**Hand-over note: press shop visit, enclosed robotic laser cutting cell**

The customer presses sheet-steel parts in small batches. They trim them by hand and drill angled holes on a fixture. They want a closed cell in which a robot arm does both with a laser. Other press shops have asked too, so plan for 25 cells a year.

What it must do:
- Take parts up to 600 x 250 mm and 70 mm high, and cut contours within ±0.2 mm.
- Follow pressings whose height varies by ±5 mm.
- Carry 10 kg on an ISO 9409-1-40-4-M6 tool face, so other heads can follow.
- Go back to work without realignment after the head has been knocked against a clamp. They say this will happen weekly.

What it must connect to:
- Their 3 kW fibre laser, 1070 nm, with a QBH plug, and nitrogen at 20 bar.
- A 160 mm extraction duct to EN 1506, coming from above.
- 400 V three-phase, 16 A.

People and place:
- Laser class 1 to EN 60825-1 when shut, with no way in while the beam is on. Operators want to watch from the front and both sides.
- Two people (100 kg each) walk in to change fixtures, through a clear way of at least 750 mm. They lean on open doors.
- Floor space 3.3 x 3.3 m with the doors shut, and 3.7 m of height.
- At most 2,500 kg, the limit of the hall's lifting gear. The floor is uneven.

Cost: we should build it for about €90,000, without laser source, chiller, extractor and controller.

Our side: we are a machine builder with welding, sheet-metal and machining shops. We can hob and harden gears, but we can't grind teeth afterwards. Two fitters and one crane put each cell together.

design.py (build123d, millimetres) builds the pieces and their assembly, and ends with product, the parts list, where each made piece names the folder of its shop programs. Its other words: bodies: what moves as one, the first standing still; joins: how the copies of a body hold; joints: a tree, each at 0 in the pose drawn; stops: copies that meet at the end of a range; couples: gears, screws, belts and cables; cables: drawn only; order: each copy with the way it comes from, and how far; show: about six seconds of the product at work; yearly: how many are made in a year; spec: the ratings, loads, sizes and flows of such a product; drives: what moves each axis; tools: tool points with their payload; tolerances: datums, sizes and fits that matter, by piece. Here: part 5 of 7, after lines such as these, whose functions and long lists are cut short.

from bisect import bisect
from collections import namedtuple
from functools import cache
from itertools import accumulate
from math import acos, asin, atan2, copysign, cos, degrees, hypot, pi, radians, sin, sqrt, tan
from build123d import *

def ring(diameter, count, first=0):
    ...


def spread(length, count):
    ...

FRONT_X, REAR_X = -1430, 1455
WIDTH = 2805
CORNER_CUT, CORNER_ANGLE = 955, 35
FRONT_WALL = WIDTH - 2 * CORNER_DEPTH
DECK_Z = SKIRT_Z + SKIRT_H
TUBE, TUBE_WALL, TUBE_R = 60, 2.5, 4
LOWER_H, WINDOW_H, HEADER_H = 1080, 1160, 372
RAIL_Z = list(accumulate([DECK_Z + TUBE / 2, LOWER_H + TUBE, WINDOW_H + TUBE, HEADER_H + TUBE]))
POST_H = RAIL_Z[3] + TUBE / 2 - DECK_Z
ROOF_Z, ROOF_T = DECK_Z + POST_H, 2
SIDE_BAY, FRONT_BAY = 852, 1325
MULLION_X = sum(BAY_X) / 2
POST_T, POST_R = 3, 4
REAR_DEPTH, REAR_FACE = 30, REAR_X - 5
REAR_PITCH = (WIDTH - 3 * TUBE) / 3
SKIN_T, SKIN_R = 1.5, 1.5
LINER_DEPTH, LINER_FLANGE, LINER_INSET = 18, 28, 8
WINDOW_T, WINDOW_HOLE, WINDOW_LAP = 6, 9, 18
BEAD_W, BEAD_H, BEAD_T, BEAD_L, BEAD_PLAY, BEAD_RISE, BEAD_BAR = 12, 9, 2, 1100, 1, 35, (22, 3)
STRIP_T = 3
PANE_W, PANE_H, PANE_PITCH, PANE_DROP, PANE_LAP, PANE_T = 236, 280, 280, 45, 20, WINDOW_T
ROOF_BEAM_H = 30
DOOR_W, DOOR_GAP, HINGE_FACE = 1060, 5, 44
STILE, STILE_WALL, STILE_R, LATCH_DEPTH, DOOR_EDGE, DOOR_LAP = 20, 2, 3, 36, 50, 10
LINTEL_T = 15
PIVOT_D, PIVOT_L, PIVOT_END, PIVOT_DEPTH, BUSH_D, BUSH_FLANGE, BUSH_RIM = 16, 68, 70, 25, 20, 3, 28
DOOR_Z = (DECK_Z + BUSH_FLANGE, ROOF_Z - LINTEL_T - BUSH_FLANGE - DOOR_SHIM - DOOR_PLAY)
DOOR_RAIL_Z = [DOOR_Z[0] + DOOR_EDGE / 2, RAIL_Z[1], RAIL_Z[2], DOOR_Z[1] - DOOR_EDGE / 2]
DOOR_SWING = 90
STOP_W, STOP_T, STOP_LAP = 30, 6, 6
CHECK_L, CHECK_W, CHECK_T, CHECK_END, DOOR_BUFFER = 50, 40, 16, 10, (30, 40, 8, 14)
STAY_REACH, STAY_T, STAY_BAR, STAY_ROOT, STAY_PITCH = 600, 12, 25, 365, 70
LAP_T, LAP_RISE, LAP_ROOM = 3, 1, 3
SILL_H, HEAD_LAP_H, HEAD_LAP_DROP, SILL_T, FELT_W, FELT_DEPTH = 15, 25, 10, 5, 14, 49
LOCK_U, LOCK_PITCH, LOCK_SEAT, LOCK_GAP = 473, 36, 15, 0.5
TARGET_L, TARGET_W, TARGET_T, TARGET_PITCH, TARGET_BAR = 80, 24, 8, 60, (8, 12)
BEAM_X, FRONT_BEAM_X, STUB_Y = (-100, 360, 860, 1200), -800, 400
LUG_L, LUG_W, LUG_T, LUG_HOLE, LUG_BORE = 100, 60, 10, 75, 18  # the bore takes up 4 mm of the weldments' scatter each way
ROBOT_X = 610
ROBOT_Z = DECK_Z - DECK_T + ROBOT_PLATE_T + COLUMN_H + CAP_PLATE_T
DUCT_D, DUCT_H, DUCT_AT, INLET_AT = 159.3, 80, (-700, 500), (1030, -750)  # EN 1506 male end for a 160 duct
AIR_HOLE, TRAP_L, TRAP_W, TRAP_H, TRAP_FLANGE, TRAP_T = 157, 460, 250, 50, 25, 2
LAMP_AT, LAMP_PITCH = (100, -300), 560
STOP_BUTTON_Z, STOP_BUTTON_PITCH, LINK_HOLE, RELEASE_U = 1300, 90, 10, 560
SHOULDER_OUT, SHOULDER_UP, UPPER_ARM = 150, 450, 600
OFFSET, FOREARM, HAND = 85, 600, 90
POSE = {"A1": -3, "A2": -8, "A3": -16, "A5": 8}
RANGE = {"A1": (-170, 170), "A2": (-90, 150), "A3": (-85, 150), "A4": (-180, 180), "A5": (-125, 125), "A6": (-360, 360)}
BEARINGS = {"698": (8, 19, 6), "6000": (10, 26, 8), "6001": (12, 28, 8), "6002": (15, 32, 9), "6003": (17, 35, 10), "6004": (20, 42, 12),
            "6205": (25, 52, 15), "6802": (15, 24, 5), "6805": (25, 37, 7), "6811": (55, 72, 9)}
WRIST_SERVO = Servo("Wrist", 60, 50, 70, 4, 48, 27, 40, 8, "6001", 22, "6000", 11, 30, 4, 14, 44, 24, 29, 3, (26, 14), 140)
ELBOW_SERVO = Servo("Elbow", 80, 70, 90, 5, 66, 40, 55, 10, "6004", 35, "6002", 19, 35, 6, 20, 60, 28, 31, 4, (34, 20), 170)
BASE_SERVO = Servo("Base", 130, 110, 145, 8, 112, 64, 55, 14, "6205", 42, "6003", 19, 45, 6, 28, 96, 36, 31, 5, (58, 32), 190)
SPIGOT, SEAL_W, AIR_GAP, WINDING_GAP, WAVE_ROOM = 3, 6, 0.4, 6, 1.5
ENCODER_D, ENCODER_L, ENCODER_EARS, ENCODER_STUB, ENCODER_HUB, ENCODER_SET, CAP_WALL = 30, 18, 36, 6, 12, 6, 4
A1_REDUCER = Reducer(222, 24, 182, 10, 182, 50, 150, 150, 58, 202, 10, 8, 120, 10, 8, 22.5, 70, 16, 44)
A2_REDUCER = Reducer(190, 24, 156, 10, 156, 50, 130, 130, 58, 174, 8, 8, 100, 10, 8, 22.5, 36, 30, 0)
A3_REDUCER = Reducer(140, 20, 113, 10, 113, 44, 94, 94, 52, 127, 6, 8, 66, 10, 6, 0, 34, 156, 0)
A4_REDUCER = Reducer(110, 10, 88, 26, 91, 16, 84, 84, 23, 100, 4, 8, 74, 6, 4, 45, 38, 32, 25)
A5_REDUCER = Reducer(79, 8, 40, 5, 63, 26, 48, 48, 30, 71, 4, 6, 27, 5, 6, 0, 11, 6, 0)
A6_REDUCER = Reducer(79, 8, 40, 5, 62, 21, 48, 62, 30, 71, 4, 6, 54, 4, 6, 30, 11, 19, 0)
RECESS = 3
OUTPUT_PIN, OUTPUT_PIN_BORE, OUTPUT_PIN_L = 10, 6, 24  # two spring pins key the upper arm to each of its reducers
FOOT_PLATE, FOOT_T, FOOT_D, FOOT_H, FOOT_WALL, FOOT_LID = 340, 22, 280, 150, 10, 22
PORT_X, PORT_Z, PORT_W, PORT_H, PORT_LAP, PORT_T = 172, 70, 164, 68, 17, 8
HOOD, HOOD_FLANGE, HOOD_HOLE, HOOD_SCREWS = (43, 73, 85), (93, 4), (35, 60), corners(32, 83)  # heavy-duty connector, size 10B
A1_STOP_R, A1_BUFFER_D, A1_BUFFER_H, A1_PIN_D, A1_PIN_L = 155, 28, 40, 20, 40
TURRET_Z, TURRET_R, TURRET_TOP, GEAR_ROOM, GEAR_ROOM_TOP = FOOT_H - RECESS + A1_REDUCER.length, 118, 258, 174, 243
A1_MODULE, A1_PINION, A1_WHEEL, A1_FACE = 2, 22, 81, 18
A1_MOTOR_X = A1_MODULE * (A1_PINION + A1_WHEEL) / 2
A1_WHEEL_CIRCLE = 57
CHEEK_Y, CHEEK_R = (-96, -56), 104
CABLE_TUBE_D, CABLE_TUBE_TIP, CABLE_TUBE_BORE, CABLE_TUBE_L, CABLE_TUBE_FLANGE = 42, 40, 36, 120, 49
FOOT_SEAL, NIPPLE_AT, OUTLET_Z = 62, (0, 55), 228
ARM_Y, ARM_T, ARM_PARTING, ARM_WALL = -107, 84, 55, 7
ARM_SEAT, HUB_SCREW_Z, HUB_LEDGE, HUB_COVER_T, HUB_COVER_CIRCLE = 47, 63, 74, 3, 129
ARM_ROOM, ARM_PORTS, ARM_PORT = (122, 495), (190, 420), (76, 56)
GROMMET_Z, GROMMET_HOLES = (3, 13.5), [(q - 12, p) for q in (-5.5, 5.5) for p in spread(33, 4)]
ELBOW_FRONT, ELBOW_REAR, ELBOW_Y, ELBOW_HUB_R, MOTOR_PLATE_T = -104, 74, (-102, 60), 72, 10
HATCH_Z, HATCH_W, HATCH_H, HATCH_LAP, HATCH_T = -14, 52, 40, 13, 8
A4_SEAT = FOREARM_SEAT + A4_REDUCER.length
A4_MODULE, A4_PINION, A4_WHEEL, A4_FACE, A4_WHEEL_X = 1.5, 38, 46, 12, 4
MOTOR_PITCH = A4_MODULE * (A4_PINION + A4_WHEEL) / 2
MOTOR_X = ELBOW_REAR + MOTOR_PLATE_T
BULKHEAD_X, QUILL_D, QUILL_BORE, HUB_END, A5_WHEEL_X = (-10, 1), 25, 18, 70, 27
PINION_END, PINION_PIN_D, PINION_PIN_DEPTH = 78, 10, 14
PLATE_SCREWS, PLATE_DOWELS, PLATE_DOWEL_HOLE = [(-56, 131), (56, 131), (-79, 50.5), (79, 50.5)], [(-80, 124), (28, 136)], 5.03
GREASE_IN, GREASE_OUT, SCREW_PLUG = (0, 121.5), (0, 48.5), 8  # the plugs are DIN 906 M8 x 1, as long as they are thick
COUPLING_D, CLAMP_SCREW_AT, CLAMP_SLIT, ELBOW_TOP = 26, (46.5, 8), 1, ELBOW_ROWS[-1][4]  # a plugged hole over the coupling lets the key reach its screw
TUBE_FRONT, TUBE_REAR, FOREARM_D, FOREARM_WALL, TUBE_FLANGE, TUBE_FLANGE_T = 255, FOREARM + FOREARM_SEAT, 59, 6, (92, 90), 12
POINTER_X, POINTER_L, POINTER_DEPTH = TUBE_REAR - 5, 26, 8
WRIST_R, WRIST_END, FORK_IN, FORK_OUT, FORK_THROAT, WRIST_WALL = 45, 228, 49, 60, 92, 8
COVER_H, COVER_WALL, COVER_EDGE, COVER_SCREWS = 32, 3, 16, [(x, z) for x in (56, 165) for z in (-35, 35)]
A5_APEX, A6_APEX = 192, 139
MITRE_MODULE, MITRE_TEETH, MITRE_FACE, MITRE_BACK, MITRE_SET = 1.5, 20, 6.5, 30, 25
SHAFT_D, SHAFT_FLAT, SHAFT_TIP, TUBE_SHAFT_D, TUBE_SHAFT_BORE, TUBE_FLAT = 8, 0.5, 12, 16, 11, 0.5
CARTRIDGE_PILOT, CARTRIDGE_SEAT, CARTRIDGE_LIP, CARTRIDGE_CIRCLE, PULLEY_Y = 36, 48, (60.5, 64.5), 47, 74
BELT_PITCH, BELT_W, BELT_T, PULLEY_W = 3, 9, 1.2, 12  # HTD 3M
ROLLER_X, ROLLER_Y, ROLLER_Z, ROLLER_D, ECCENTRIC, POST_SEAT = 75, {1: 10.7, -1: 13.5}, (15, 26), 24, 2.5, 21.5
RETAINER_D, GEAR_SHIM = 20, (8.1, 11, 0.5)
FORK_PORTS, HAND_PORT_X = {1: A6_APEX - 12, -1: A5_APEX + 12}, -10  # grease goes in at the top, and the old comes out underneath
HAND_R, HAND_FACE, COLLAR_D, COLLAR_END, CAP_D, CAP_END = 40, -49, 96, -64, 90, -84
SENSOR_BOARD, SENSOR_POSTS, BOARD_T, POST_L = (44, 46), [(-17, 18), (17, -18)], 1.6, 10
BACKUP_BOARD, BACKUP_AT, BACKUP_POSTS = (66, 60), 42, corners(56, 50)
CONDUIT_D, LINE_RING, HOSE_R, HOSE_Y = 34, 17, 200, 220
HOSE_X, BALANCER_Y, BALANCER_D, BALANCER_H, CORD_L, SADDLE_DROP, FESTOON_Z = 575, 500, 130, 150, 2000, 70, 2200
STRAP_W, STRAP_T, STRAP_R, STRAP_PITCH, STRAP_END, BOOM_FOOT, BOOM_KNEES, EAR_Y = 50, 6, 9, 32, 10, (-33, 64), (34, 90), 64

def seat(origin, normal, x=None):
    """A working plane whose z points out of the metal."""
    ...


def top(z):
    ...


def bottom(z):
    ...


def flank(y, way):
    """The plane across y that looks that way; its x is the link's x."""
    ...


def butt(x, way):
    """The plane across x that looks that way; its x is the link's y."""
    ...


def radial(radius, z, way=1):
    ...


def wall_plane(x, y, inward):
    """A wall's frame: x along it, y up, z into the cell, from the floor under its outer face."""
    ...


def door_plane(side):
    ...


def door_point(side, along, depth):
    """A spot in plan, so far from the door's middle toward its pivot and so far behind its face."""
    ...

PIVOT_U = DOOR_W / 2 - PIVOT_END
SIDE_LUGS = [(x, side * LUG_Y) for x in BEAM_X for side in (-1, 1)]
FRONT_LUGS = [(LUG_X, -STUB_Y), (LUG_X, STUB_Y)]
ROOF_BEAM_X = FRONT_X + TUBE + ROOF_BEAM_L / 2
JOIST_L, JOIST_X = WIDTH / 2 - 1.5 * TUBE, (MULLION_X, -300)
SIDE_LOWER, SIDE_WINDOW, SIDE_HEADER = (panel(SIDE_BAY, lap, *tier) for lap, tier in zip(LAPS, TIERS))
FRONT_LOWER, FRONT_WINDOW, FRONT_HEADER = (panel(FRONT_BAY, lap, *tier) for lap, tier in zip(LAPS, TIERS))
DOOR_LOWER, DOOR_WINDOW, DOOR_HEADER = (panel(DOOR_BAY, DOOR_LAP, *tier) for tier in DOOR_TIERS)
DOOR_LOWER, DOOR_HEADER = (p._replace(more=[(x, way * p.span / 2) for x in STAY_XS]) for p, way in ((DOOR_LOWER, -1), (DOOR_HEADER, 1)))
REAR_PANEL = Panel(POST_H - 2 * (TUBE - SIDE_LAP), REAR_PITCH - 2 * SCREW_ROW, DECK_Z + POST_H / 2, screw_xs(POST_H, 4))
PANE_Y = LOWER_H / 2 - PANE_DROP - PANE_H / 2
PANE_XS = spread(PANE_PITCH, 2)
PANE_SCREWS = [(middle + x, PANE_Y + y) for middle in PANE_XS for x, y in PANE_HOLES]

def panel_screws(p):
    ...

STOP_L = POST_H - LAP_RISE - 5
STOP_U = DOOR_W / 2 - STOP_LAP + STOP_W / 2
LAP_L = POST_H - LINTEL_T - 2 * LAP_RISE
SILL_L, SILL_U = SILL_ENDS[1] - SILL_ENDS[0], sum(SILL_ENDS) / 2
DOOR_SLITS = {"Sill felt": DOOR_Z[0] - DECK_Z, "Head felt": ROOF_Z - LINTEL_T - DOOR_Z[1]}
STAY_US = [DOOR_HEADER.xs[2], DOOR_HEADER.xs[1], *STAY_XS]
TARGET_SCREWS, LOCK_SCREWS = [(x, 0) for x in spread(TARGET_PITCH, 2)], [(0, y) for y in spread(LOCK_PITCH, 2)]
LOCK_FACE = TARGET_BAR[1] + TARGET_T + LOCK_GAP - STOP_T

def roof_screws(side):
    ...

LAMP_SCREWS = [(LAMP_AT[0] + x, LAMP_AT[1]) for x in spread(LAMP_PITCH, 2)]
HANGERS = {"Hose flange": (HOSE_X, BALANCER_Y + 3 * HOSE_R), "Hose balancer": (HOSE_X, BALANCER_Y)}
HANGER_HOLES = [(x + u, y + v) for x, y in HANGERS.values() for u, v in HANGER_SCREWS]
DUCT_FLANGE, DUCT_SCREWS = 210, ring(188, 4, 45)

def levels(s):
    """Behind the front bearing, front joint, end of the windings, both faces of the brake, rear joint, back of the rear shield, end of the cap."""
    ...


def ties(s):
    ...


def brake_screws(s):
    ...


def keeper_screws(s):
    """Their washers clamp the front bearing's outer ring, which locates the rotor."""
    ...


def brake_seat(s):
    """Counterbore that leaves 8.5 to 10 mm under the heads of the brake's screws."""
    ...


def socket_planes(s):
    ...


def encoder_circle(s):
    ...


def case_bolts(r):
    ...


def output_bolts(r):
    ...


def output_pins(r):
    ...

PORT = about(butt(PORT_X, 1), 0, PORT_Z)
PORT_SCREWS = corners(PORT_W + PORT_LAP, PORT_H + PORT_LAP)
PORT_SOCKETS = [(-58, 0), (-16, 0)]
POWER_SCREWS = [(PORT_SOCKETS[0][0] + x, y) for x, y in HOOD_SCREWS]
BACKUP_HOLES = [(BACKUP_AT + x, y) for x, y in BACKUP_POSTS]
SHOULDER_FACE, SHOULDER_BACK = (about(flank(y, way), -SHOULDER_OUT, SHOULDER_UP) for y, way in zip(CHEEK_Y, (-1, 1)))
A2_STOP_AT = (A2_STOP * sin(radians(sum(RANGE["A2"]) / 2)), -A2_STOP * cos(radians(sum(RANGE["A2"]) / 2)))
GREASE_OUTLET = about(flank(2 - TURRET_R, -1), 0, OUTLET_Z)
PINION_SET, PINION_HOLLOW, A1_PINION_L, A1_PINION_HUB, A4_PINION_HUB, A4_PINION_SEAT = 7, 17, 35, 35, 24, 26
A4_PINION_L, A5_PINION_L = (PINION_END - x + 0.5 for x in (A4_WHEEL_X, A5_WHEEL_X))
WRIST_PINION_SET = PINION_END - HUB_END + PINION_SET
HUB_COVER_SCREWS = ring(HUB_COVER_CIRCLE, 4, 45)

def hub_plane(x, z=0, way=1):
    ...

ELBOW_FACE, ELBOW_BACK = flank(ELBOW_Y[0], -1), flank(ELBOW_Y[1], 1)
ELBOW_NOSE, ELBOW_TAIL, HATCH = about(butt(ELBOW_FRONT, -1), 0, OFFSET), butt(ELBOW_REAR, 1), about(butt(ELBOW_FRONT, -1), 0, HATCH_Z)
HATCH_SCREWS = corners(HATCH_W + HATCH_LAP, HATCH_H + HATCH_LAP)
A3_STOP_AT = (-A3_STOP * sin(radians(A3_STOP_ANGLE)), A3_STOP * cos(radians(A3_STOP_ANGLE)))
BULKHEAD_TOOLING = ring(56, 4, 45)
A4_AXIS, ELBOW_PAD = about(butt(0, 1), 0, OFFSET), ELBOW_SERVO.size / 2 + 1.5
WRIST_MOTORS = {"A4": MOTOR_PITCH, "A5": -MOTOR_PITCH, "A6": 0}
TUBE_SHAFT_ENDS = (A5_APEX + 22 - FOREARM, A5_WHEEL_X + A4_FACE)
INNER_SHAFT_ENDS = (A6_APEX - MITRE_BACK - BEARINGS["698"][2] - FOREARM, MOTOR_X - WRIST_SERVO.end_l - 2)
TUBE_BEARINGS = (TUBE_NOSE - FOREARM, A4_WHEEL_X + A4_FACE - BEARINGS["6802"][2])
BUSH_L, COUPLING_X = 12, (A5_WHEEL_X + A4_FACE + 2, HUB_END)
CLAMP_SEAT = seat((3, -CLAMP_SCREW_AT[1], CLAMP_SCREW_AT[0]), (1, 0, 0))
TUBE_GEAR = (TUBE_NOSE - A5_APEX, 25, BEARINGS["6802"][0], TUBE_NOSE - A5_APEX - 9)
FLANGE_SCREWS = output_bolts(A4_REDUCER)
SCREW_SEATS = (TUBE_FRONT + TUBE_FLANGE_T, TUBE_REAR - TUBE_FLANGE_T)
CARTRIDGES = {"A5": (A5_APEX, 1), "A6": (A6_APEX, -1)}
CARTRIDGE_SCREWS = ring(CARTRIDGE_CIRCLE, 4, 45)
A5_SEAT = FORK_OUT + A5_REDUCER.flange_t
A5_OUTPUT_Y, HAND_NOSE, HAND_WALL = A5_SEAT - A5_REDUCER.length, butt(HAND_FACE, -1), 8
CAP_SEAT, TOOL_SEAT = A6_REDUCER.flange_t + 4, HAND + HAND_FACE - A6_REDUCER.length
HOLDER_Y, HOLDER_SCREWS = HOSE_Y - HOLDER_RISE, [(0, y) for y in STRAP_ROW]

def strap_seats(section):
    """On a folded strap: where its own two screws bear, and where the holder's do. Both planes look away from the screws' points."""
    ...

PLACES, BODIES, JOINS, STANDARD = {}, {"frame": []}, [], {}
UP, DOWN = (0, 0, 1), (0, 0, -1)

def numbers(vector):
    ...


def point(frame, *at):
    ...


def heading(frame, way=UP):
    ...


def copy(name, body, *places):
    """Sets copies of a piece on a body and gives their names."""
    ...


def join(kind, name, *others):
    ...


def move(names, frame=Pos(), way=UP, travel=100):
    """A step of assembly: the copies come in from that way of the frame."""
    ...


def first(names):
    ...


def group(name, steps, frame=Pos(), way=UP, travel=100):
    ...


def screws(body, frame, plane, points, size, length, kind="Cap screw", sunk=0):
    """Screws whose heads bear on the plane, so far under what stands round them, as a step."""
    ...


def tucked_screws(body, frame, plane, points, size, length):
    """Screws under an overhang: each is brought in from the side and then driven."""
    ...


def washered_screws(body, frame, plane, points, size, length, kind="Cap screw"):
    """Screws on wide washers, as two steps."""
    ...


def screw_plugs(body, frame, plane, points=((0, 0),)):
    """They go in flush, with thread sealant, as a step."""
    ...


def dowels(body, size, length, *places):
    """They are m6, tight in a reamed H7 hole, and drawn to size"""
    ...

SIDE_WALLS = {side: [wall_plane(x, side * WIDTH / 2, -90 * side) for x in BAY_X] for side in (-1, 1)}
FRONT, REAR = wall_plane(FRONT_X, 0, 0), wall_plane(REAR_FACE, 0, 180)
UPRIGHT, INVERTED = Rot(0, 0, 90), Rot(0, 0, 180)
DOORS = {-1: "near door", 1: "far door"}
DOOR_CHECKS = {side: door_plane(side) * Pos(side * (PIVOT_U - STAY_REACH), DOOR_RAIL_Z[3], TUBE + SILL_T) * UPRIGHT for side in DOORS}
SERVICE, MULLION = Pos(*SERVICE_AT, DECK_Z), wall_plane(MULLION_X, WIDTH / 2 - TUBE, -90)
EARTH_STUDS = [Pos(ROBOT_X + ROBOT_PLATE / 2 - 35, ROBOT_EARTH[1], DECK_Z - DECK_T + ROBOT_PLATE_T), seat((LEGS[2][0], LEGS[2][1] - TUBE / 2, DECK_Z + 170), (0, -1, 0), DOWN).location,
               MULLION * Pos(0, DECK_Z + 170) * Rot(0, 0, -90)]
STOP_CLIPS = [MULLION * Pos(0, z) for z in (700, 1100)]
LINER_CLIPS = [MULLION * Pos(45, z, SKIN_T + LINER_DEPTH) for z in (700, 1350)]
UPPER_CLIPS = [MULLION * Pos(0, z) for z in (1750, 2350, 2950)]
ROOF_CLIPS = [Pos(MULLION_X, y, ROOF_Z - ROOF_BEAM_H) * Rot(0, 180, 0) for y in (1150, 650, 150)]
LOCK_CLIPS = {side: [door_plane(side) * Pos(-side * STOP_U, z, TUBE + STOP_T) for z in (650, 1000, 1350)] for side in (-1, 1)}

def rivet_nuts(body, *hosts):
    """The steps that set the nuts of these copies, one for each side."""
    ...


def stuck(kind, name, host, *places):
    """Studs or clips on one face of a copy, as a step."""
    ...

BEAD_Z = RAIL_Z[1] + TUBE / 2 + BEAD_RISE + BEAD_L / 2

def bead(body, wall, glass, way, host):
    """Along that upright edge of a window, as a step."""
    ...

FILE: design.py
def build_frame():
    """Posts, rails and roof beams are MIG-welded in a jig, and powder-coated."""
    middle, steps, lugs, tops, heads, lintels = DECK_Z + POST_H / 2, [], [], {}, {}, {}

    def weld(name, place, *to):
        made = copy(name, "frame", place)
        join("weld", made[0], *to)
        steps.append(move(made, travel=POST_H + 50) if steps else first(made))
        return made[0]

    def between(name, wall, z, left, inverted=False, deep=TUBE):
        made = copy(name, "frame", wall * Pos(0, z, deep / 2) * Rot(0, 0, 180 * inverted))
        join("weld", made[0], left)
        steps.append(move(made, wall, DOWN, 100))
        return made[0]

    def bay(kind, wall, left):
        return [between(f"{kind} {'mid' if 0 < k < 3 else 'edge'} rail", wall, z, left, k == 0) for k, z in enumerate(RAIL_Z)]

    def lug(place, to):
        lugs.extend(copy("Lug", "frame", place))
        join("weld", lugs[-1], to)

    def corner_bead(wall, width, glass, way, post):
        bar = copy("Bead bar", "frame", wall * Pos(way * (width / 2 + POST_T + BEAD_BAR[0] / 2), BEAD_Z, TUBE - BEAD_BAR[1]) * UPRIGHT)
        join("weld", bar[0], post)
        steps.extend([move(bar, wall, travel=30), bead("frame", wall, glass, way, bar[0])])

    rails, uprights, rear_tops = [], [], []
    for k, u in enumerate(spread(3 * REAR_PITCH, 4)):
        place = REAR * Pos(u, middle, REAR_DEPTH / 2) * Rot(0, 0, -90 if k == 3 else 90)
        uprights.append(weld("Rear mullion" if 0 < k < 3 else "Rear stile", place, *rails))
        if k < 3:
            wall = REAR * Pos(u + REAR_PITCH / 2, 0, 0)
            rails = [between("Rear rail", wall, z, uprights[-1], z == RAIL_Z[0], REAR_DEPTH) for z in (RAIL_Z[0], RAIL_Z[3])]
            rear_tops.append(rails[1])
    for side in (1, -1):
        walls, hand = SIDE_WALLS[side], Rot(0, 180 * (side < 0), 0)
        post = weld("Post", walls[0] * Pos(side * (SIDE_BAY + TUBE) / 2, middle, TUBE / 2) * UPRIGHT, uprights[0 if side > 0 else 3])
        rear_rails = bay("Side", walls[0], post)
        mullion = weld("Button post" if side > 0 else "Post", walls[0] * Pos(-side * (SIDE_BAY + TUBE) / 2, middle, TUBE / 2) * UPRIGHT, *rear_rails)
        front_rails = bay("Side", walls[1], mullion)
        knee = weld("Side corner post", Pos(FRONT_X + CORNER_CUT, side * WIDTH / 2, middle) * Rot(0, 0, 180 * (side > 0)) * hand, *front_rails)
        foot = copy("Post foot", "frame", PLACES["Side corner post"][-1] * Pos(0, 0, -side * (POST_H - POST_T) / 2 - POST_T / 2))
        join("weld", foot[0], knee)
        steps.append(move(foot, way=DOWN, travel=20))
        steps += [bead("frame", wall, SIDE_WINDOW, way, host) for wall, way, host in ((walls[0], side, post), (walls[0], -side, mullion), (walls[1], side, mullion))]
        corner_bead(walls[1], SIDE_BAY, SIDE_WINDOW, -side, knee)
        door = door_plane(side)
        lintel_place = door * Pos(0, ROOF_Z - LINTEL_T / 2, TUBE / 2) * Rot(0, 0, 180 * (side < 0))
        lintels[side] = weld("Lintel", lintel_place, knee)
        turn = 180 + CORNER_ANGLE if side > 0 else -CORNER_ANGLE
        heads[side] = weld("Front corner post", Pos(FRONT_X, side * FRONT_WALL / 2, middle) * Rot(0, 0, turn) * hand, lintels[side], *tops.get(0, []))
        weld("Door stop", door * Pos(-side * STOP_U, DECK_Z + LAP_RISE + STOP_L / 2, TUBE) * UPRIGHT, heads[side])
        lap = weld("Head lap", door * Pos(side * SILL_U, DOOR_Z[1] - HEAD_LAP_DROP + HEAD_LAP_H / 2, TUBE), lintels[side])
        weld("Door check", DOOR_CHECKS[side], lap)
        corner_bead(FRONT, FRONT_BAY, FRONT_WINDOW, side, heads[side])
        tops[side] = (mullion, front_rails[3])
        if side > 0:
            tops[0] = bay("Front", FRONT, heads[side])
        for x in BEAM_X:
            lug(Pos(x, side * (WIDTH / 2 - TUBE), DECK_Z) * Rot(0, 0, -90 * side), (rear_rails if x > MULLION_X else front_rails)[0])
    for y in (-STUB_Y, STUB_Y):
        lug(Pos(FRONT_X + TUBE, y, DECK_Z), tops[0][0])
    beam = weld("Roof beam", Pos(ROOF_BEAM_X, 0, ROOF_Z - ROOF_BEAM_H / 2), tops[0][3], rear_tops[1])
    for side in (-1, 1):
        for x, to in zip(JOIST_X, tops[side]):
            weld("Roof joist", Pos(x, side * (TUBE + JOIST_L) / 2, ROOF_Z - ROOF_BEAM_H / 2) * UPRIGHT, beam, to)
    steps += [move(lugs, way=DOWN, travel=20), stuck("weld", "Earth stud", tops[1][0], EARTH_STUDS[2]), *rivet_nuts("frame", *[name for step in steps for name in step["put"]])]
    for side in (-1, 1):
        bush = copy("Pivot bush", "frame", Pos(*door_point(side, PIVOT_U, PIVOT_DEPTH), ROOF_Z - LINTEL_T) * Rot(180, 0, 0))
        join("press", bush[0], lintels[side])
        steps.append(move(bush, way=DOWN, travel=30))
    return steps


def cassette(body, kind, at, p, later=()):
    """Outer skin and inner skin share their screws; some holes are left for later."""
    inner = copy(f"{kind} liner", body, at * Pos(0, 0, SKIN_T))
    return [move(copy(f"{kind} skin", body, at), at, travel=30), move(inner, at, travel=30),
            screws(body, at, top(2 * SKIN_T), [spot for spot in panel_screws(p) if spot not in later], 5, 12, "Button screw", LINER_DEPTH), *rivet_nuts(body, *inner)]


def infill(body, kind, wall, lower, glass, header, way=-1, later=(), low="lower"):
    """The window slides into its beads from that way, before the skins go on."""
    at = wall * Pos(0, glass.z, TUBE)
    return [{"put": copy(f"{kind} window", body, at), "path": [heading(at, (0, way * WINDOW_H, 0)), heading(at, (0, 0, 30))]},
            move(copy(f"{kind} strip", body, *[at * Pos(0, y, WINDOW_T) for y in spread(glass.span, 2)]), at, travel=30),
            screws(body, at, top(WINDOW_T + STRIP_T), panel_screws(glass), 5, 20, "Button screw"),
            *cassette(body, f"{kind} {low}", wall * Pos(0, lower.z, TUBE), lower), *cassette(body, f"{kind} header", wall * Pos(0, header.z, TUBE), header, later)]


def build_rear_wall():
    steps = []
    for u in spread(2 * REAR_PITCH, 3):
        for face in (Pos(0, 0, REAR_DEPTH), Rot(0, 180, 0)):
            at = REAR * Pos(u, REAR_PANEL.z) * face * UPRIGHT
            steps += [move(copy("Rear skin", "frame", at), at, travel=30), screws("frame", at, top(SKIN_T), panel_screws(REAR_PANEL), 5, 12, "Button screw")]
    return steps


def low_panes(wall):
    """Two small panes under one frame, on the inner skin of a wall's lower panel."""
    at = wall * Pos(0, FRONT_LOWER.z, TUBE + SKIN_T + LINER_DEPTH)
    return [move(copy("Small pane", "frame", *[at * Pos(x, PANE_Y) for x in PANE_XS]), at, travel=30),
            move(copy("Pane frame", "frame", at * Pos(0, 0, PANE_T)), at, travel=30), screws("frame", at, top(PANE_T + STRIP_T), PANE_SCREWS, 5, 20, "Button screw")]


def build_walls():
    steps = [*infill("frame", "Front", FRONT, FRONT_LOWER, FRONT_WINDOW, FRONT_HEADER), *low_panes(FRONT)]
    for rear, front in SIDE_WALLS.values():
        steps += [*infill("frame", "Side", rear, SIDE_LOWER, SIDE_WINDOW, SIDE_HEADER),
                  *infill("frame", "Side", front, SIDE_LOWER, SIDE_WINDOW, SIDE_HEADER, low="pane"), *low_panes(front)]
    for at in [*STOP_BUTTONS, *RELEASES.values()]:
        steps += [move(copy("Emergency stop", "frame", at), at, travel=30), screws("frame", at, top(16), [(0, y) for y in spread(STOP_BUTTON_PITCH, 2)], 5, 25, sunk=58)]
    for at in LOCKS.values():
        steps += [move(copy("Guard lock", "frame", at), at, travel=30), screws("frame", at, top(LOCK_SEAT), LOCK_SCREWS, 5, 20, sunk=LOCK_FACE)]
    clipped = {"Button post-1": STOP_CLIPS + UPPER_CLIPS, "Side lower liner-2": LINER_CLIPS, "Door stop-1": LOCK_CLIPS[1], "Door stop-2": LOCK_CLIPS[-1]}
    return steps + [stuck("glue", "Cable clip", host, *places) for host, places in clipped.items()]


def build_cabin():
    """The frame, with only its rear wall on, is slung by its top rails, lowered over the arm and bolted down by its lugs; then it is clad."""
    frame = [*build_frame(), *build_rear_wall(), stuck("glue", "Cable clip", "Roof joist-3", *ROOF_CLIPS)]
    return [*group("cabin", frame, travel=1600), *washered_screws("frame", Pos(), top(DECK_Z + LUG_T), SIDE_LUGS + FRONT_LUGS, 10, 40), *build_walls()]


STOP_BUTTONS = [MULLION * Pos(0, STOP_BUTTON_Z), wall_plane(MULLION_X, WIDTH / 2, 90) * Pos(0, STOP_BUTTON_Z)]
RELEASES = {side: FRONT * Pos(side * RELEASE_U, STOP_BUTTON_Z, TUBE + SKIN_T + LINER_DEPTH) for side in (-1, 1)}  # a stop button inside each door
LOCKS = {side: door_plane(side) * Pos(-side * STOP_U, RAIL_Z[1], TUBE + STOP_T) * Rot(0, 0, 180 * (side > 0)) for side in (-1, 1)}


def build_door(side):
    """A welded leaf with its infill, slid in from outside while it stands ajar, and hung on two pins."""
    body, wall, turn = DOORS[side], door_plane(side), Rot(0, 0, 180 * (side > 0))
    middle, reach = sum(DOOR_Z) / 2, (DOOR_W - STILE) / 2
    pivot = copy("Pivot stile", body, wall * Pos(side * reach, middle, TUBE / 2) * UPRIGHT)
    latch = copy("Latch stile", body, wall * Pos(-side * reach, middle, TUBE - LATCH_DEPTH / 2) * UPRIGHT)
    rails = [copy(f"Door {'mid' if 0 < k < 3 else 'edge'} rail", body, wall * Pos(0, z, TUBE / 2) * turn * INVERTED)[0] for k, z in enumerate(DOOR_RAIL_Z)]
    target = wall * Pos(-side * LOCK_U, RAIL_Z[1], TUBE + TARGET_BAR[1])
    lap = copy("Light lap", body, wall * Pos(side * STOP_U, DECK_Z + LAP_RISE + LAP_L / 2, TUBE) * UPRIGHT)
    bar = copy("Target bar", body, target * Pos(0, 0, -TARGET_BAR[1]))
    join("weld", pivot[0], *rails, *lap)
    join("weld", latch[0], *rails)
    join("weld", bar[0], rails[1])
    felts = [copy(name, body, wall * seat((0, z, FELT_DEPTH), (0, way, 0)).location) for name, z, way in zip(DOOR_SLITS, DOOR_Z, (-1, 1))]
    join("glue", rails[0], *felts[0])
    join("glue", rails[3], *felts[1])
    stay_screws = [(side * u, DOOR_HEADER.span / 2) for u in STAY_US]
    steps = [first(pivot), *[move(names, wall) for names in (rails, latch, lap + bar)], bead(body, wall, DOOR_WINDOW, side, pivot[0]), bead(body, wall, DOOR_WINDOW, -side, latch[0]),
             *rivet_nuts(body, *rails), *infill(body, "Door", wall, DOOR_LOWER, DOOR_WINDOW, DOOR_HEADER, 1, stay_screws), move(felts[0], way=DOWN), move(felts[1]),
             move(copy("Lock target", body, target), wall, travel=30), screws(body, target, top(TARGET_T - 4), TARGET_SCREWS, 4, 10)]
    x, y = door_point(side, PIVOT_U, PIVOT_DEPTH)
    pins = copy("Pivot pin", body, Pos(x, y, DOOR_Z[0] + DOOR_EDGE), Pos(x, y, DOOR_Z[1] - DOOR_EDGE) * Rot(180, 0, 0))
    join("press", pins[0], rails[0])
    join("press", pins[1], rails[3])
    leaf, hung = group(body, steps, wall, DOWN, 300)
    stay = copy("Door stay", body, wall * seat((side * PIVOT_U, DOOR_RAIL_Z[3] - side * STAY_T / 2, PIVOT_DEPTH), (0, side, 0), (-side, 0, 0)).location)
    return [leaf, {**hung, "turn": {"at": numbers((x, y, DECK_Z)), "axis": [0, 0, -side], "angle": 45}}, move(copy("Pivot shim", body, Pos(x, y, DOOR_Z[1])), wall, DOWN, 60),
            move(pins[:1], travel=PIVOT_L + 10), move(pins[1:], way=DOWN, travel=PIVOT_L + 10), {"put": stay, "path": [heading(wall, way) for way in ((0, 0, 40), (-side * 690, 0, 470), (0, 300, 0))]},
            screws(body, wall * Pos(0, DOOR_HEADER.z, TUBE), top(2 * SKIN_T + STAY_BAR), stay_screws, 5, 40), move(copy("Door buffer", "frame", DOOR_CHECKS[side] * Pos(0, 0, CHECK_T)), wall, travel=30)]


SADDLE = Pos(HOSE_X, BALANCER_Y, ROOF_Z - BALANCER_H - SADDLE_DROP - HOSE_R)


def build_roof():
    duct, upper = Pos(*DUCT_AT, ROOF_Z + ROOF_T), top(ROOF_Z + ROOF_T)
    near = [first(copy("Near roof", "frame", Pos(0, 0, ROOF_Z))), move(copy("Lamp", "frame", Pos(*LAMP_AT, ROOF_Z)), way=DOWN), screws("frame", Pos(), upper, LAMP_SCREWS, 5, 10, "Button screw")]
    far = copy("Far roof", "frame", Pos(0, 0, ROOF_Z))
    trap = copy("Light trap", "frame", Pos(*DUCT_AT, ROOF_Z - TRAP_H - TRAP_T) * UPRIGHT * Rot(90, 0, 0))
    join("weld", far[0], *trap)
    hung = {name: copy(name, "frame", Pos(*at, ROOF_Z)) for name, at in HANGERS.items()}
    hangers = [move(hung["Hose flange"], way=DOWN), move(hung["Hose balancer"] + copy("Hose saddle", "saddle", SADDLE), way=DOWN), screws("frame", Pos(), upper, HANGER_HOLES, 5, 12, "Button screw")]
    return [*group("near roof", near), *group("far roof", [first(far), move(trap, way=DOWN), *hangers], travel=500), screws("frame", Pos(), upper, roof_screws(-1) + roof_screws(1), 5, 12, "Button screw"),
            *rivet_nuts("frame", *far), move(copy("Fume spigot", "frame", duct)), screws("frame", duct, top(1), DUCT_SCREWS, 5, 12, "Button screw")]

# A hand swings the doors. Shut, they are held by the locks' magnets, which let go without current, and when any stop button is pressed.
CABIN_JOINTS = [{"name": body, "type": "hinge", "on": "frame", "moves": body, "at": [*numbers(door_point(side, PIVOT_U, PIVOT_DEPTH)), DECK_Z], "axis": [0, 0, -side],
                 "range": [0, DOOR_SWING], "holds_by": "hand"} for side, body in DOORS.items()]
CABIN_JOINTS.append({"name": "balancer", "type": "cord", "on": "frame", "moves": "saddle", "at": [HOSE_X, BALANCER_Y, ROOF_Z - BALANCER_H], "axis": [0, 0, -1],
                     "range": [0, CORD_L], "holds_by": ["Hose balancer-1", "Hose saddle-1"]})
CABIN_STOPS = [{"joint": body, "at": DOOR_SWING, "between": [f"Door buffer-{k + 1}", f"Door stay-{k + 1}"]} for k, body in enumerate(DOORS.values())]


# ---------------------------------------------------------------- the arm, in the pose of the cell at rest
FOOT = Pos(ROBOT_X, 0, ROBOT_Z)
TURRET = FOOT * Rot(0, 0, POSE["A1"])
ARM = TURRET * Pos(-SHOULDER_OUT, 0, SHOULDER_UP) * Rot(0, -POSE["A2"], 0)
ELBOW = ARM * Pos(0, 0, UPPER_ARM) * Rot(0, POSE["A3"], 0)
WRIST = ELBOW * Pos(-FOREARM, 0, OFFSET)
PALM = WRIST * Rot(0, POSE["A5"], 0)
TOOL = PALM * Pos(-HAND, 0, 0)
ARM_CASTING = ARM * seat((0, ARM_Y, 0), (0, -1, 0), UP).location
GROMMETS = [ARM_CASTING * Pos(ARM_PORTS[0], 0), ARM_CASTING * Pos(ARM_PORTS[1], 0, sum(GROMMET_Z)) * Rot(0, 180, 0)]
SHAFTS = ELBOW * seat((0, 0, OFFSET), (1, 0, 0), UP).location
BACKUP = FOOT * PORT.location * Pos(BACKUP_AT, 0, -POST_L) * Rot(180, 0, 0)
HINGES, MOTORS, COUPLES, UNITS = [], {}, [], {}


def hinge(name, carrier, body, frame, span=None):
    HINGES.append({"name": name, "type": "hinge", "on": carrier, "moves": body, "at": point(frame, 0, 0, 0), "axis": heading(frame), **({"range": span} if span else {})})


def free(body, carrier, frame):
    """A shaft that turns all round."""
    hinge(body, carrier, body, frame)


def bearing(size, frame, shaft_body, housing_body, shaft=None, housing=None):
    names = copy(f"Bearing {size} inner ring", shaft_body, frame) + copy(f"Bearing {size} outer ring", housing_body, frame)
    for name, mate, kind in zip(names, (shaft, housing), ("glue" if BEARINGS[size][0] == SHAFT_D else "press", "press")):
        STANDARD[name.rpartition("-")[0]] = f"BEARING {size}"
        if mate:
            join(kind, name, mate)
    return names


def set_screw(body, frame, tip, z, size=4, length=6, way=1):
    return screws(body, frame, radial(tip + length, z, way), [(0, 0)], size, length, "Set screw")


def shim(body, apex):
    """Behind a mitre gear, to set its backlash."""
    return copy("Gear shim", body, apex * Pos(0, 0, MITRE_BACK - GEAR_SHIM[2]))


def build_servo(axis, s, frame, case, rotor, turn=0):
    """Built from the front shield back; turn clocks the shaft and its key."""
    z, spun, n = levels(s), frame * Rot(0, 0, turn), s.name
    shield, housing, rear, cap = (copy(f"{n} {part}", case, frame) for part in ("front shield", "stator housing", "rear shield", "encoder cap"))
    stator, brake, encoder = (copy(f"{n} {part}", case, frame) for part in ("stator", "brake", "encoder"))
    seal = copy(f"{n} shaft seal", case, frame * bottom(SPIGOT - SEAL_W).location)  # its open side faces the grease
    shaft, magnets, key, brake_disc = (copy(f"{n} {part}", rotor, spun) for part in ("rotor shaft", "magnet rotor", "key", "brake disc"))
    code_disc = copy(f"{n} code disc", rotor, zeroed := frame * Rot(0, 0, 90))
    front = bearing(s.front, frame * Pos(0, 0, z.bearing), rotor, case, shaft[0], shield[0])
    back = bearing(s.rear, frame * Pos(0, 0, z.wall - BEARINGS[s.rear][2]), rotor, case, shaft[0])
    join("glue", shaft[0], magnets[0], brake_disc[0])
    join("glue", stator[0], housing[0])
    join("press", key[0], shaft[0])  # a key is tight by its N9 keyway, and drawn to size
    join("press", seal[0], shield[0])
    sockets = [frame * plane.location for plane in socket_planes(s)]
    MOTORS[axis] = {"by": stator + magnets, "sockets": sockets, "servo": s, "frame": frame, "body": case}
    behind = lambda names: move(names, frame, DOWN, s.end_l - z.end)
    spring = copy(f"{n} wave spring", case, frame * Pos(0, 0, z.wall - BEARINGS[s.rear][2] - WAVE_ROOM))
    power = {WRIST_SERVO: "Angled socket", ELBOW_SERVO: "Motor socket", BASE_SERVO: "Power socket"}[s]
    return [first(shield), behind(front), *washered_screws(case, frame, bottom(z.bearing), keeper_screws(s), 3, 6, "Button screw"), behind(shaft),
            move(seal, frame, travel=s.end_l + 10), behind(magnets), behind(housing), behind(stator), behind(brake + brake_disc), behind(back), behind(spring), behind(rear),
            screws(case, frame, bottom(z.back + brake_seat(s)), brake_screws(s), 3, 16), behind(encoder + code_disc), screws(case, frame, bottom(z.back - 3), ring(encoder_circle(s), 2), 3, 8),
            {**set_screw(rotor, zeroed, ENCODER_STUB / 2, z.back - ENCODER_SET, 3, 3), "travel": ENCODER_D}, behind(cap), screws(case, frame, bottom(z.end), [(x, -y) for x, y in ties(s)], s.tie, s.tie_l, "Tie screw"),
            move(copy(power, case, sockets[0]) + copy("Signal socket", case, sockets[1]), frame, (1, 0, 0), 20), move(key, spun, (1, 0, 0), 20)]


def mount_servo(s, frame, case):
    thickness = -levels(s).joint
    return screws(case, frame, bottom(-thickness), ring(s.circle, 4, 45), s.bolt, {4: 16, 5: 20, 8: 25}[s.bolt])


def reducer(axis, frame, case, output, drive, turn=0, input_turn=0):
    names = copy(f"{axis} reducer case", case, frame) + copy(f"{axis} reducer output", output, frame * Rot(0, 0, turn)) + copy(f"{axis} reducer input", drive, frame * Rot(0, 0, input_turn))
    UNITS[axis] = names
    return names


def couple(follower, driver, a, b, **how):
    COUPLES.append({"follows": follower, "drive": driver, "between": [a, b], **how})


RATIO = {"A1": 32.5, "A2": 140, "A3": 120, "A4": 50, "A5": 50, "A6": 50}


def unit_couple(axis, body, sign):
    couple(body, axis, UNITS[axis][2], UNITS[axis][1], ratio=sign * RATIO[axis], unit=True)


def build_turret():
    """The reducer's case turns with the turret, and its output stands on the foot."""
    r, frame = A1_REDUCER, TURRET * bottom(TURRET_Z).location
    turret, wheel_at = copy("Turret", "turret", TURRET), TURRET * Pos(0, 0, TURRET_Z + r.back)
    unit = reducer("A1", frame, "turret", "frame", "turret wheel", POSE["A1"])
    wheel = copy("Turret wheel", "turret wheel", wheel_at)
    steps = [first(turret), *group("A1 reducer", [first(unit), move(wheel, TURRET, travel=30), screws("turret wheel", wheel_at, top(A1_FACE - 8), ring(A1_WHEEL_CIRCLE, 6), 5, 20)], frame),
             screws("turret", frame, top(r.flange_t), case_bolts(r), r.bolt, 40), move(copy("Stop pin", "turret", frame * Pos(A1_STOP_R, 0)), frame)]
    seal = copy("Tube seal", "frame", FOOT * bottom(FOOT_H - RECESS - SEAL_W).location)
    join("press", seal[0], "Foot-1")
    foot = [first(copy("Foot", "frame", FOOT)), move(seal, travel=20), move(copy("Turret buffer", "frame", FOOT * Pos(-A1_STOP_R, 0, FOOT_H)))]
    steps += [*group("foot", foot, way=DOWN), screws("frame", FOOT, bottom(FOOT_H - FOOT_LID + 2), output_bolts(r), r.out_bolt, 35)]
    tube = copy("Cable tube", "turret", TURRET * Pos(0, 0, TURRET_TOP))
    join("press", tube[0], turret[0])
    steps += [move(tube, travel=CABLE_TUBE_L + 10), move(copy("Grease nipple", "turret", TURRET * Pos(*NIPPLE_AT, TURRET_TOP)), travel=20),
              move(copy("Relief valve", "turret", outlet := TURRET * GREASE_OUTLET.location), outlet, travel=20)]
    motor, low = TURRET * seat((A1_MOTOR_X, 0, TURRET_TOP), DOWN, (0, 1, 0)).location, TURRET_Z + r.back - 3
    spin = TURRET * Pos(A1_MOTOR_X, 0, low) * Rot(0, 0, 90)
    gear = copy("Turret pinion", "A1 rotor", spin)
    servo = [*build_servo("A1", BASE_SERVO, motor, "turret", "A1 rotor"), move(gear, motor, travel=50), set_screw("A1 rotor", spin, BASE_SERVO.end / 2, A1_PINION_L - PINION_SET, 5, 8, -1)]
    steps += [*group("A1 motor", servo, travel=80), mount_servo(BASE_SERVO, motor, "turret")]
    hinge("A1", "frame", "turret", TURRET * Pos(0, 0, TURRET_Z - 25), [a - POSE["A1"] for a in RANGE["A1"]])
    free("turret wheel", "turret", wheel_at)
    free("A1 rotor", "turret", TURRET * Pos(A1_MOTOR_X, 0, TURRET_TOP + 10))
    unit_couple("A1", "turret wheel", -1)
    couple("A1 rotor", "turret wheel", gear[0], wheel[0], ratio=-A1_WHEEL / A1_PINION)
    port = FOOT * PORT.location
    posts = [port * Pos(x, y) * Rot(180, 0, 0) for x, y in BACKUP_HOLES]
    plate = [first(copy("Connector plate", "frame", port)), move(copy("Bulkhead connector", "frame", port * Pos(*PORT_SOCKETS[1], PORT_T)), port, travel=40),
             move(copy("Power connector", "frame", port * Pos(*PORT_SOCKETS[0], PORT_T)), port, travel=40), screws("frame", port, top(PORT_T + HOOD_FLANGE[1]), POWER_SCREWS, 4, 10, sunk=HOOD[2]),
             move(copy("Board post", "frame", *posts), BACKUP, travel=20), move(copy("Backup board", "frame", BACKUP), BACKUP, travel=20), screws("frame", BACKUP, top(BOARD_T), BACKUP_POSTS, 3, 5)]
    return steps + [*group("connector plate", plate, port), screws("frame", port, top(PORT_T), PORT_SCREWS, 5, 14, "Button screw")]


def hub(axis, x, r):
    """The upper arm is screwed to a reducer's output, and the pins are driven through it."""
    body, plane = "upper arm", ARM_CASTING * Pos(x, 0)
    pins = copy("Spring pin", body, *[plane * Pos(u, v, ARM_SEAT - OUTPUT_PIN_L / 2) for u, v in output_pins(r)])
    for host in ("Upper arm-1", UNITS[axis][1]):
        join("press", host, *pins)
    return [screws(body, plane, top(HUB_SCREW_Z), output_bolts(r), r.out_bolt, 30), move(pins, plane, travel=70), move(copy("Hub cover", body, plane * Pos(0, 0, HUB_LEDGE)), plane, travel=20),
            screws(body, plane, top(HUB_LEDGE + HUB_COVER_T), HUB_COVER_SCREWS, 4, 10, "Button screw")]


def build_shoulder():
    r, frame = A2_REDUCER, TURRET * SHOULDER_FACE.location
    motor = TURRET * seat((-SHOULDER_OUT, CHEEK_Y[1], SHOULDER_UP), (0, -1, 0)).location
    unit, arm = reducer("A2", frame, "turret", "upper arm", "A2 rotor", 90 + POSE["A2"]), copy("Upper arm", "upper arm", ARM_CASTING)
    grommets = copy("Cable grommet", "upper arm", *GROMMETS)
    join("press", arm[0], *grommets)  # the rubber is squeezed in, and its lips hold it
    steps = [move(unit, frame), screws("turret", frame, top(r.flange_t), case_bolts(r), r.bolt, 40), move(copy("Arm buffer", "turret", frame * Pos(*A2_STOP_AT)), frame),
             *group("A2 motor", build_servo("A2", BASE_SERVO, motor, "turret", "A2 rotor"), motor, DOWN), mount_servo(BASE_SERVO, motor, "turret"),
             move(arm, frame), *hub("A2", 0, r), move(grommets, frame, DOWN, 25)]
    hinge("A2", "turret", "upper arm", frame * Pos(0, 0, 25), [a - POSE["A2"] for a in RANGE["A2"]])
    free("A2 rotor", "turret", frame * Pos(0, 0, -50))
    unit_couple("A2", "A2 rotor", 1)
    return steps


def build_elbow():
    r, frame = A3_REDUCER, ELBOW * ELBOW_FACE.location
    housing, nose = copy("Elbow housing", "elbow", ELBOW), ELBOW * seat((A4_SEAT, 0, OFFSET), (-1, 0, 0), UP).location
    motor = ELBOW * seat((0, ELBOW_Y[1], 0), (0, -1, 0), DOWN).location
    unit, hatch = reducer("A3", frame, "elbow", "upper arm", "A3 rotor", 90 + POSE["A3"], -90), ELBOW * HATCH.location
    steps = [first(housing), move(unit, frame, travel=200), screws("elbow", frame, top(r.flange_t), case_bolts(r), r.bolt, 30), move(copy("Arm buffer", "elbow", frame * Pos(*A3_STOP_AT)), frame),
             *group("A3 motor", build_servo("A3", ELBOW_SERVO, motor, "elbow", "A3 rotor"), motor, DOWN), mount_servo(ELBOW_SERVO, motor, "elbow"),
             move(copy("Elbow hatch", "elbow", hatch), hatch), screws("elbow", hatch, top(HATCH_T - 4.5), HATCH_SCREWS, 4, 10)]
    steps += [move(reducer("A4", nose, "elbow", "forearm", "roll wheel"), nose), screws("elbow", nose, top(A4_REDUCER.flange_t), case_bolts(A4_REDUCER), A4_REDUCER.bolt, 18)]
    wheel = copy("Roll wheel", "roll wheel", SHAFTS)
    quill = [first(wheel), move(bearing("6805", SHAFTS * Pos(0, 0, BULKHEAD_X[1] - BEARINGS["6805"][2]), "roll wheel", "elbow", wheel[0], housing[0]), SHAFTS, DOWN)]
    join("press", wheel[0], UNITS["A4"][2])
    hinge("A3", "upper arm", "elbow", ELBOW * flank(ELBOW_Y[0] - 20, 1).location, [a - POSE["A3"] for a in RANGE["A3"]])
    hinge("A4", "elbow", "forearm", SHAFTS * Pos(0, 0, A4_SEAT - 8), RANGE["A4"])
    free("A3 rotor", "elbow", ELBOW * flank(ELBOW_Y[1] + 10, 1).location)
    free("roll wheel", "elbow", SHAFTS)
    unit_couple("A3", "A3 rotor", -1)
    unit_couple("A4", "roll wheel", -1)
    bulkhead = A4_AXIS.offset(BULKHEAD_X[1])
    pin = copy("Pinion pin", "elbow", ELBOW * bulkhead.location * Pos(MOTOR_PITCH, 0))
    join("press", pin[0], housing[0])
    return steps + [screw_plugs("elbow", ELBOW, bulkhead, BULKHEAD_TOOLING), move(pin, SHAFTS, travel=120), *group("quill", quill, SHAFTS, travel=200)]


def build_forearm():
    """The tube shaft goes into the forearm from the front, then the fork with the inner shaft."""
    tube, shaft = copy("Forearm tube", "forearm", WRIST * Rot(45, 0, 0)), copy("Tube shaft", "tube shaft", SHAFTS)
    pointer = dowels("forearm", 4, POINTER_L, WRIST * Pos(POINTER_X, 0, TUBE_FLANGE[1] / 2 - POINTER_DEPTH + 1))
    join("press", pointer[0], tube[0])
    steps = [move(tube, SHAFTS, DOWN), move(pointer, WRIST, travel=30), *tucked_screws("forearm", WRIST, butt(SCREW_SEATS[1], -1), FLANGE_SCREWS, 6, 22)]
    bushes = copy("Shaft bush", "tube shaft", SHAFTS * Pos(0, 0, TUBE_SHAFT_ENDS[0]), SHAFTS * Pos(0, 0, TUBE_SHAFT_ENDS[1] - BUSH_L))
    join("press", shaft[0], *bushes)
    apex = SHAFTS * Pos(0, 0, A5_APEX - FOREARM)
    built = [first(shaft), move(bushes[:1], SHAFTS, DOWN), move(bushes[1:], SHAFTS), move(bearing("6802", SHAFTS * Pos(0, 0, TUBE_BEARINGS[0]), "tube shaft", "forearm", shaft[0], tube[0]), SHAFTS, DOWN),
             move(copy("Tube mitre gear", "tube shaft", apex), SHAFTS, DOWN), set_screw("tube shaft", apex, TUBE_GEAR[2] / 2 - TUBE_FLAT, TUBE_GEAR[3], 4, 5)]
    wheel = copy("Bend wheel", "tube shaft", SHAFTS)
    join("press", shaft[0], "Tube mitre gear-1")
    join("glue", shaft[0], wheel[0])
    steps += [*group("tube shaft", built, SHAFTS, DOWN, 450), move(bearing("6802", SHAFTS * Pos(0, 0, TUBE_BEARINGS[1]), "tube shaft", "roll wheel", shaft[0], "Roll wheel-1"), SHAFTS), move(wheel, SHAFTS)]
    fork, inner = copy("Wrist fork", "forearm", WRIST), copy("Inner shaft", "inner shaft", SHAFTS)
    apex = SHAFTS * Pos(0, 0, A6_APEX - FOREARM) * Rot(180, 0, 0)
    geared = [first(inner), move(copy("Mitre gear", "inner shaft", apex), SHAFTS, DOWN), set_screw("inner shaft", apex, SHAFT_D / 2 - SHAFT_FLAT, MITRE_SET), move(shim("inner shaft", apex), SHAFTS, DOWN)]
    retainer = copy("Bearing retainer", "forearm", WRIST * butt(FORK_THROAT, -1).location)
    built = [first(fork), *group("inner shaft", geared, SHAFTS, travel=180), move(bearing("698", SHAFTS * Pos(0, 0, INNER_SHAFT_ENDS[0]), "inner shaft", "forearm", inner[0], fork[0]), SHAFTS, DOWN, 170), move(retainer, SHAFTS, DOWN, 160)]
    free("tube shaft", "forearm", SHAFTS * Pos(0, 0, TUBE_BEARINGS[0] + 2))
    free("inner shaft", "forearm", SHAFTS * Pos(0, 0, INNER_SHAFT_ENDS[0] + 3))
    return steps + [*group("fork", built, SHAFTS, DOWN, 480), *tucked_screws("forearm", WRIST, butt(SCREW_SEATS[0], 1), FLANGE_SCREWS, 6, 22)]


def pulley(body, frame, kind):
    at = frame * Pos(0, 0, PULLEY_Y)
    names = copy(f"{kind.capitalize()} pulley", body, at)
    return names[0], [move(names, frame, travel=30), set_screw(body, at, SHAFT_D / 2 - SHAFT_FLAT, PULLEY_W / 2 + 0.5)]


def cartridge(body, carrier, link, x, way, kind, trunnion=False):
    """A cross shaft with its gear and pulley, put in from the side as a unit."""
    frame = link * seat((x, 0, 0), (0, way, 0), UP).location
    spun = frame * Rot(0, 0, 180 / MITRE_TEETH)
    shell, shaft, gear = copy("Gear cartridge", carrier, frame), copy("Cross shaft", body, spun), copy("Mitre gear", body, spun)
    steps = [first(shell)]
    if trunnion:
        steps.append(move(bearing("6811", frame * Pos(0, 0, CARTRIDGE_LIP[0] - BEARINGS["6811"][2]), carrier, "forearm", shell[0], "Wrist fork-1"), frame, DOWN, 50))
    wheel, fitted = pulley(body, spun, kind)
    steps += [move(bearing("698", frame * Pos(0, 0, MITRE_BACK), body, carrier, shaft[0], shell[0]), frame, DOWN, 20),
              move(bearing("698", frame * Pos(0, 0, PULLEY_Y - BEARINGS["698"][2]), body, carrier, shaft[0], shell[0]), frame, travel=20), move(shaft, frame),
              move(shim(body, spun), frame, DOWN, 30), move(gear, frame, DOWN, 30), set_screw(body, spun, SHAFT_D / 2 - SHAFT_FLAT, MITRE_SET), *fitted]
    free(body, carrier, frame * Pos(0, 0, CARTRIDGE_SEAT))
    return gear[0], wheel, [*group(body, steps, frame, travel=70), screws(carrier, frame, top(CARTRIDGE_LIP[1]), CARTRIDGE_SCREWS, 4, 25)]


def build_wrist():
    r, outward = A5_REDUCER, WRIST * seat((0, 0, 0), (0, 1, 0), UP).location
    frame, nose = WRIST * flank(A5_SEAT, -1).location, PALM * HAND_NOSE.location
    steps = [move(copy("Hand", "hand", PALM), WRIST, (-1, 0, 0), 120)]
    bend_wheel, fitted = pulley("bend input", outward, "wrist")
    steps += [*group("A5 reducer", [first(reducer("A5", frame, "forearm", "hand", "bend input", -POSE["A5"], 90)), *fitted], outward, travel=50), screws("forearm", frame, bottom(0), case_bolts(r), r.bolt, 18),
              screws("hand", PALM, flank(A5_OUTPUT_Y - HAND_WALL, -1), output_bolts(r), r.out_bolt, 16)]
    apex = PALM * butt(0, -1).location
    gear = copy("Mitre gear", "flange input", apex)
    geared = [first(reducer("A6", nose, "hand", "flange", "flange input")), move(shim("flange input", apex), nose, DOWN, 30), move(gear, nose, DOWN, 30), set_screw("flange input", apex, SHAFT_D / 2 - SHAFT_FLAT, MITRE_SET)]
    flange = nose * Pos(0, 0, A6_REDUCER.length)
    steps += [*group("A6 reducer", geared, nose, travel=60), move(copy("Wrist cap", "hand", nose), nose, travel=50), screws("hand", nose, top(CAP_SEAT), case_bolts(A6_REDUCER), A6_REDUCER.bolt, 20),
              move(copy("Tool flange", "flange", flange), nose, travel=20), screws("flange", flange, top(TOOL_SEAT - 5), output_bolts(A6_REDUCER), A6_REDUCER.out_bolt, 12)]
    hand_gear, hand_wheel, hand_steps = cartridge("hand shaft", "hand", PALM, 0, -1, "hand", True)
    bend_gear, bend_drive, bend_steps = cartridge("bend shaft", "forearm", WRIST, *CARTRIDGES["A5"], "wrist")
    turn_gear, turn_drive, turn_steps = cartridge("flange shaft", "forearm", WRIST, *CARTRIDGES["A6"], "wrist")
    steps += hand_steps + bend_steps + turn_steps
    for way, x in FORK_PORTS.items():
        steps += [screw_plugs("forearm", WRIST, hub_plane(x, way * WRIST_R, way)), screw_plugs("hand", PALM, hub_plane(HAND_PORT_X, way * HAND_R, way))]
    for name, way in (("Bend", 1), ("Flange", -1)):
        cover, body = WRIST * flank(way * FORK_OUT, way).location, f"{name.lower()} roller"
        post = cover * Pos(ROLLER_X, ROLLER_Y[way])
        steps += [move(copy(f"{name} belt", "forearm", cover * Pos(0, 0, PULLEY_Y + 2 - FORK_OUT)), cover, travel=20),
                  move(copy("Tensioner post", "forearm", post) + copy("Tensioner roller", body, post), cover, (0, 1, 0), 50), screws("forearm", post, top(POST_SEAT), [(-ECCENTRIC, 0)], 5, 30),
                  move(copy("Wrist cover", "forearm", cover), cover, travel=50), screws("forearm", cover, top(8), COVER_SCREWS, 4, 14)]
        free(body, "forearm", post * Pos(0, 0, POST_SEAT))
    hinge("A5", "forearm", "hand", outward, [a - POSE["A5"] for a in RANGE["A5"]])
    hinge("A6", "hand", "flange", nose * Pos(0, 0, 12), RANGE["A6"])
    free("bend input", "forearm", outward * Pos(0, 0, A5_SEAT))
    free("flange input", "hand", nose)
    unit_couple("A5", "bend input", -1)
    couple("bend shaft", "bend input", bend_drive, bend_wheel, belt="Bend belt-1")
    couple("bend roller", "bend input", "Tensioner roller-1", bend_wheel, belt="Bend belt-1", crossed=True)
    couple("tube shaft", "bend shaft", "Tube mitre gear-1", bend_gear, ratio=-1)
    unit_couple("A6", "flange input", -1)
    couple("hand shaft", "flange input", hand_gear, gear[0], ratio=-1)
    couple("flange shaft", "hand shaft", turn_drive, hand_wheel, belt="Flange belt-1")
    couple("flange roller", "flange shaft", "Tensioner roller-2", turn_drive, belt="Flange belt-1", crossed=True)
    couple("inner shaft", "flange shaft", "Mitre gear-1", turn_gear, ratio=1)
    return steps


def build_wrist_drives():
    """The A4 and A5 motors come with the plate, since their pinions are wider than their pilots; the A4 pinion slides through the bend wheel's teeth."""
    plate_at, s = ELBOW * ELBOW_TAIL.location, WRIST_SERVO
    motors = {axis: ELBOW * seat((MOTOR_X, y, OFFSET), (-1, 0, 0), DOWN).location for axis, y in WRIST_MOTORS.items()}
    pins = dowels("elbow", 5, 16, *[plate_at * Pos(x, y, -7) for x, y in PLATE_DOWELS])
    join("press", "Elbow housing-1", *pins)
    plate = [first(copy("Motor plate", "elbow", plate_at)), move(copy("Grease nipple", "elbow", plate_at * Pos(*GREASE_IN, MOTOR_PLATE_T)), plate_at, travel=20),
             move(copy("Relief valve", "elbow", plate_at * Pos(*GREASE_OUT, MOTOR_PLATE_T)), plate_at, travel=20)]
    for axis, kind, shaft, length in (("A4", "Roll", "roll wheel", A4_PINION_L), ("A5", "Bend", "tube shaft", A5_PINION_L)):
        rotor, spin = f"{axis} rotor", ELBOW * seat((PINION_END - length, WRIST_MOTORS[axis], OFFSET), (1, 0, 0), DOWN).location * Rot(0, 0, 180 / A4_PINION)
        gear = copy(f"{kind} pinion", rotor, spin)
        plate += [*group(f"{axis} motor", build_servo(axis, s, motors[axis], "elbow", rotor, -180 / A4_PINION), plate_at, travel=50), mount_servo(s, motors[axis], "elbow"),
                  move(gear, motors[axis], travel=40), set_screw(rotor, spin, s.end / 2, length - WRIST_PINION_SET, 4, 6, -1)]
        join("glue", gear[0], f"Wrist rotor shaft-{len(PLACES['Wrist rotor shaft'])}")
        if axis == "A4":
            plate.append(move(bearing("698", spin, "elbow", rotor, housing=gear[0]), spin, DOWN, 20))
        free(rotor, "elbow", SHAFTS * Pos(0, -WRIST_MOTORS[axis], MOTOR_X + 8))
        couple(rotor, shaft, gear[0], f"{kind} wheel-1", ratio=-A4_WHEEL / A4_PINION)
    coupling = copy("Coupling", "inner shaft", SHAFTS)
    turn = [*build_servo("A6", s, motors["A6"], "elbow", "inner shaft", 180), move(coupling, motors["A6"], travel=40), set_screw("inner shaft", SHAFTS, s.end / 2, HUB_END - PINION_SET, 4, 6, -1)]
    join("clamp", coupling[0], "Inner shaft-1")
    return [move(pins, plate_at, travel=20), *group("motor plate", plate, plate_at), screws("elbow", plate_at, top(MOTOR_PLATE_T), PLATE_SCREWS, 5, 20),
            *group("A6 motor", turn, plate_at, travel=80), mount_servo(s, motors["A6"], "elbow"), screws("inner shaft", SHAFTS, CLAMP_SEAT, [(0, 0)], 3, 10, sunk=ELBOW_TOP - OFFSET),
            screw_plugs("elbow", ELBOW, top(ELBOW_TOP), [CLAMP_SCREW_AT])]


def hose_support(body, frame, name, section, holder):
    """A strap with its holder, held by two screws."""
    foot, tip = strap_seats(section)
    at = frame * tip.location * bottom(-STRAP_T).location
    built = [first(copy(name, body, frame)), move(copy(holder, body, at), at, travel=20), screws(body, frame, tip, HOLDER_SCREWS, 6, 16)]
    return [*group(name.lower(), built, frame * foot.location, travel=40), screws(body, frame, foot, HOLDER_SCREWS, 6, 16)]
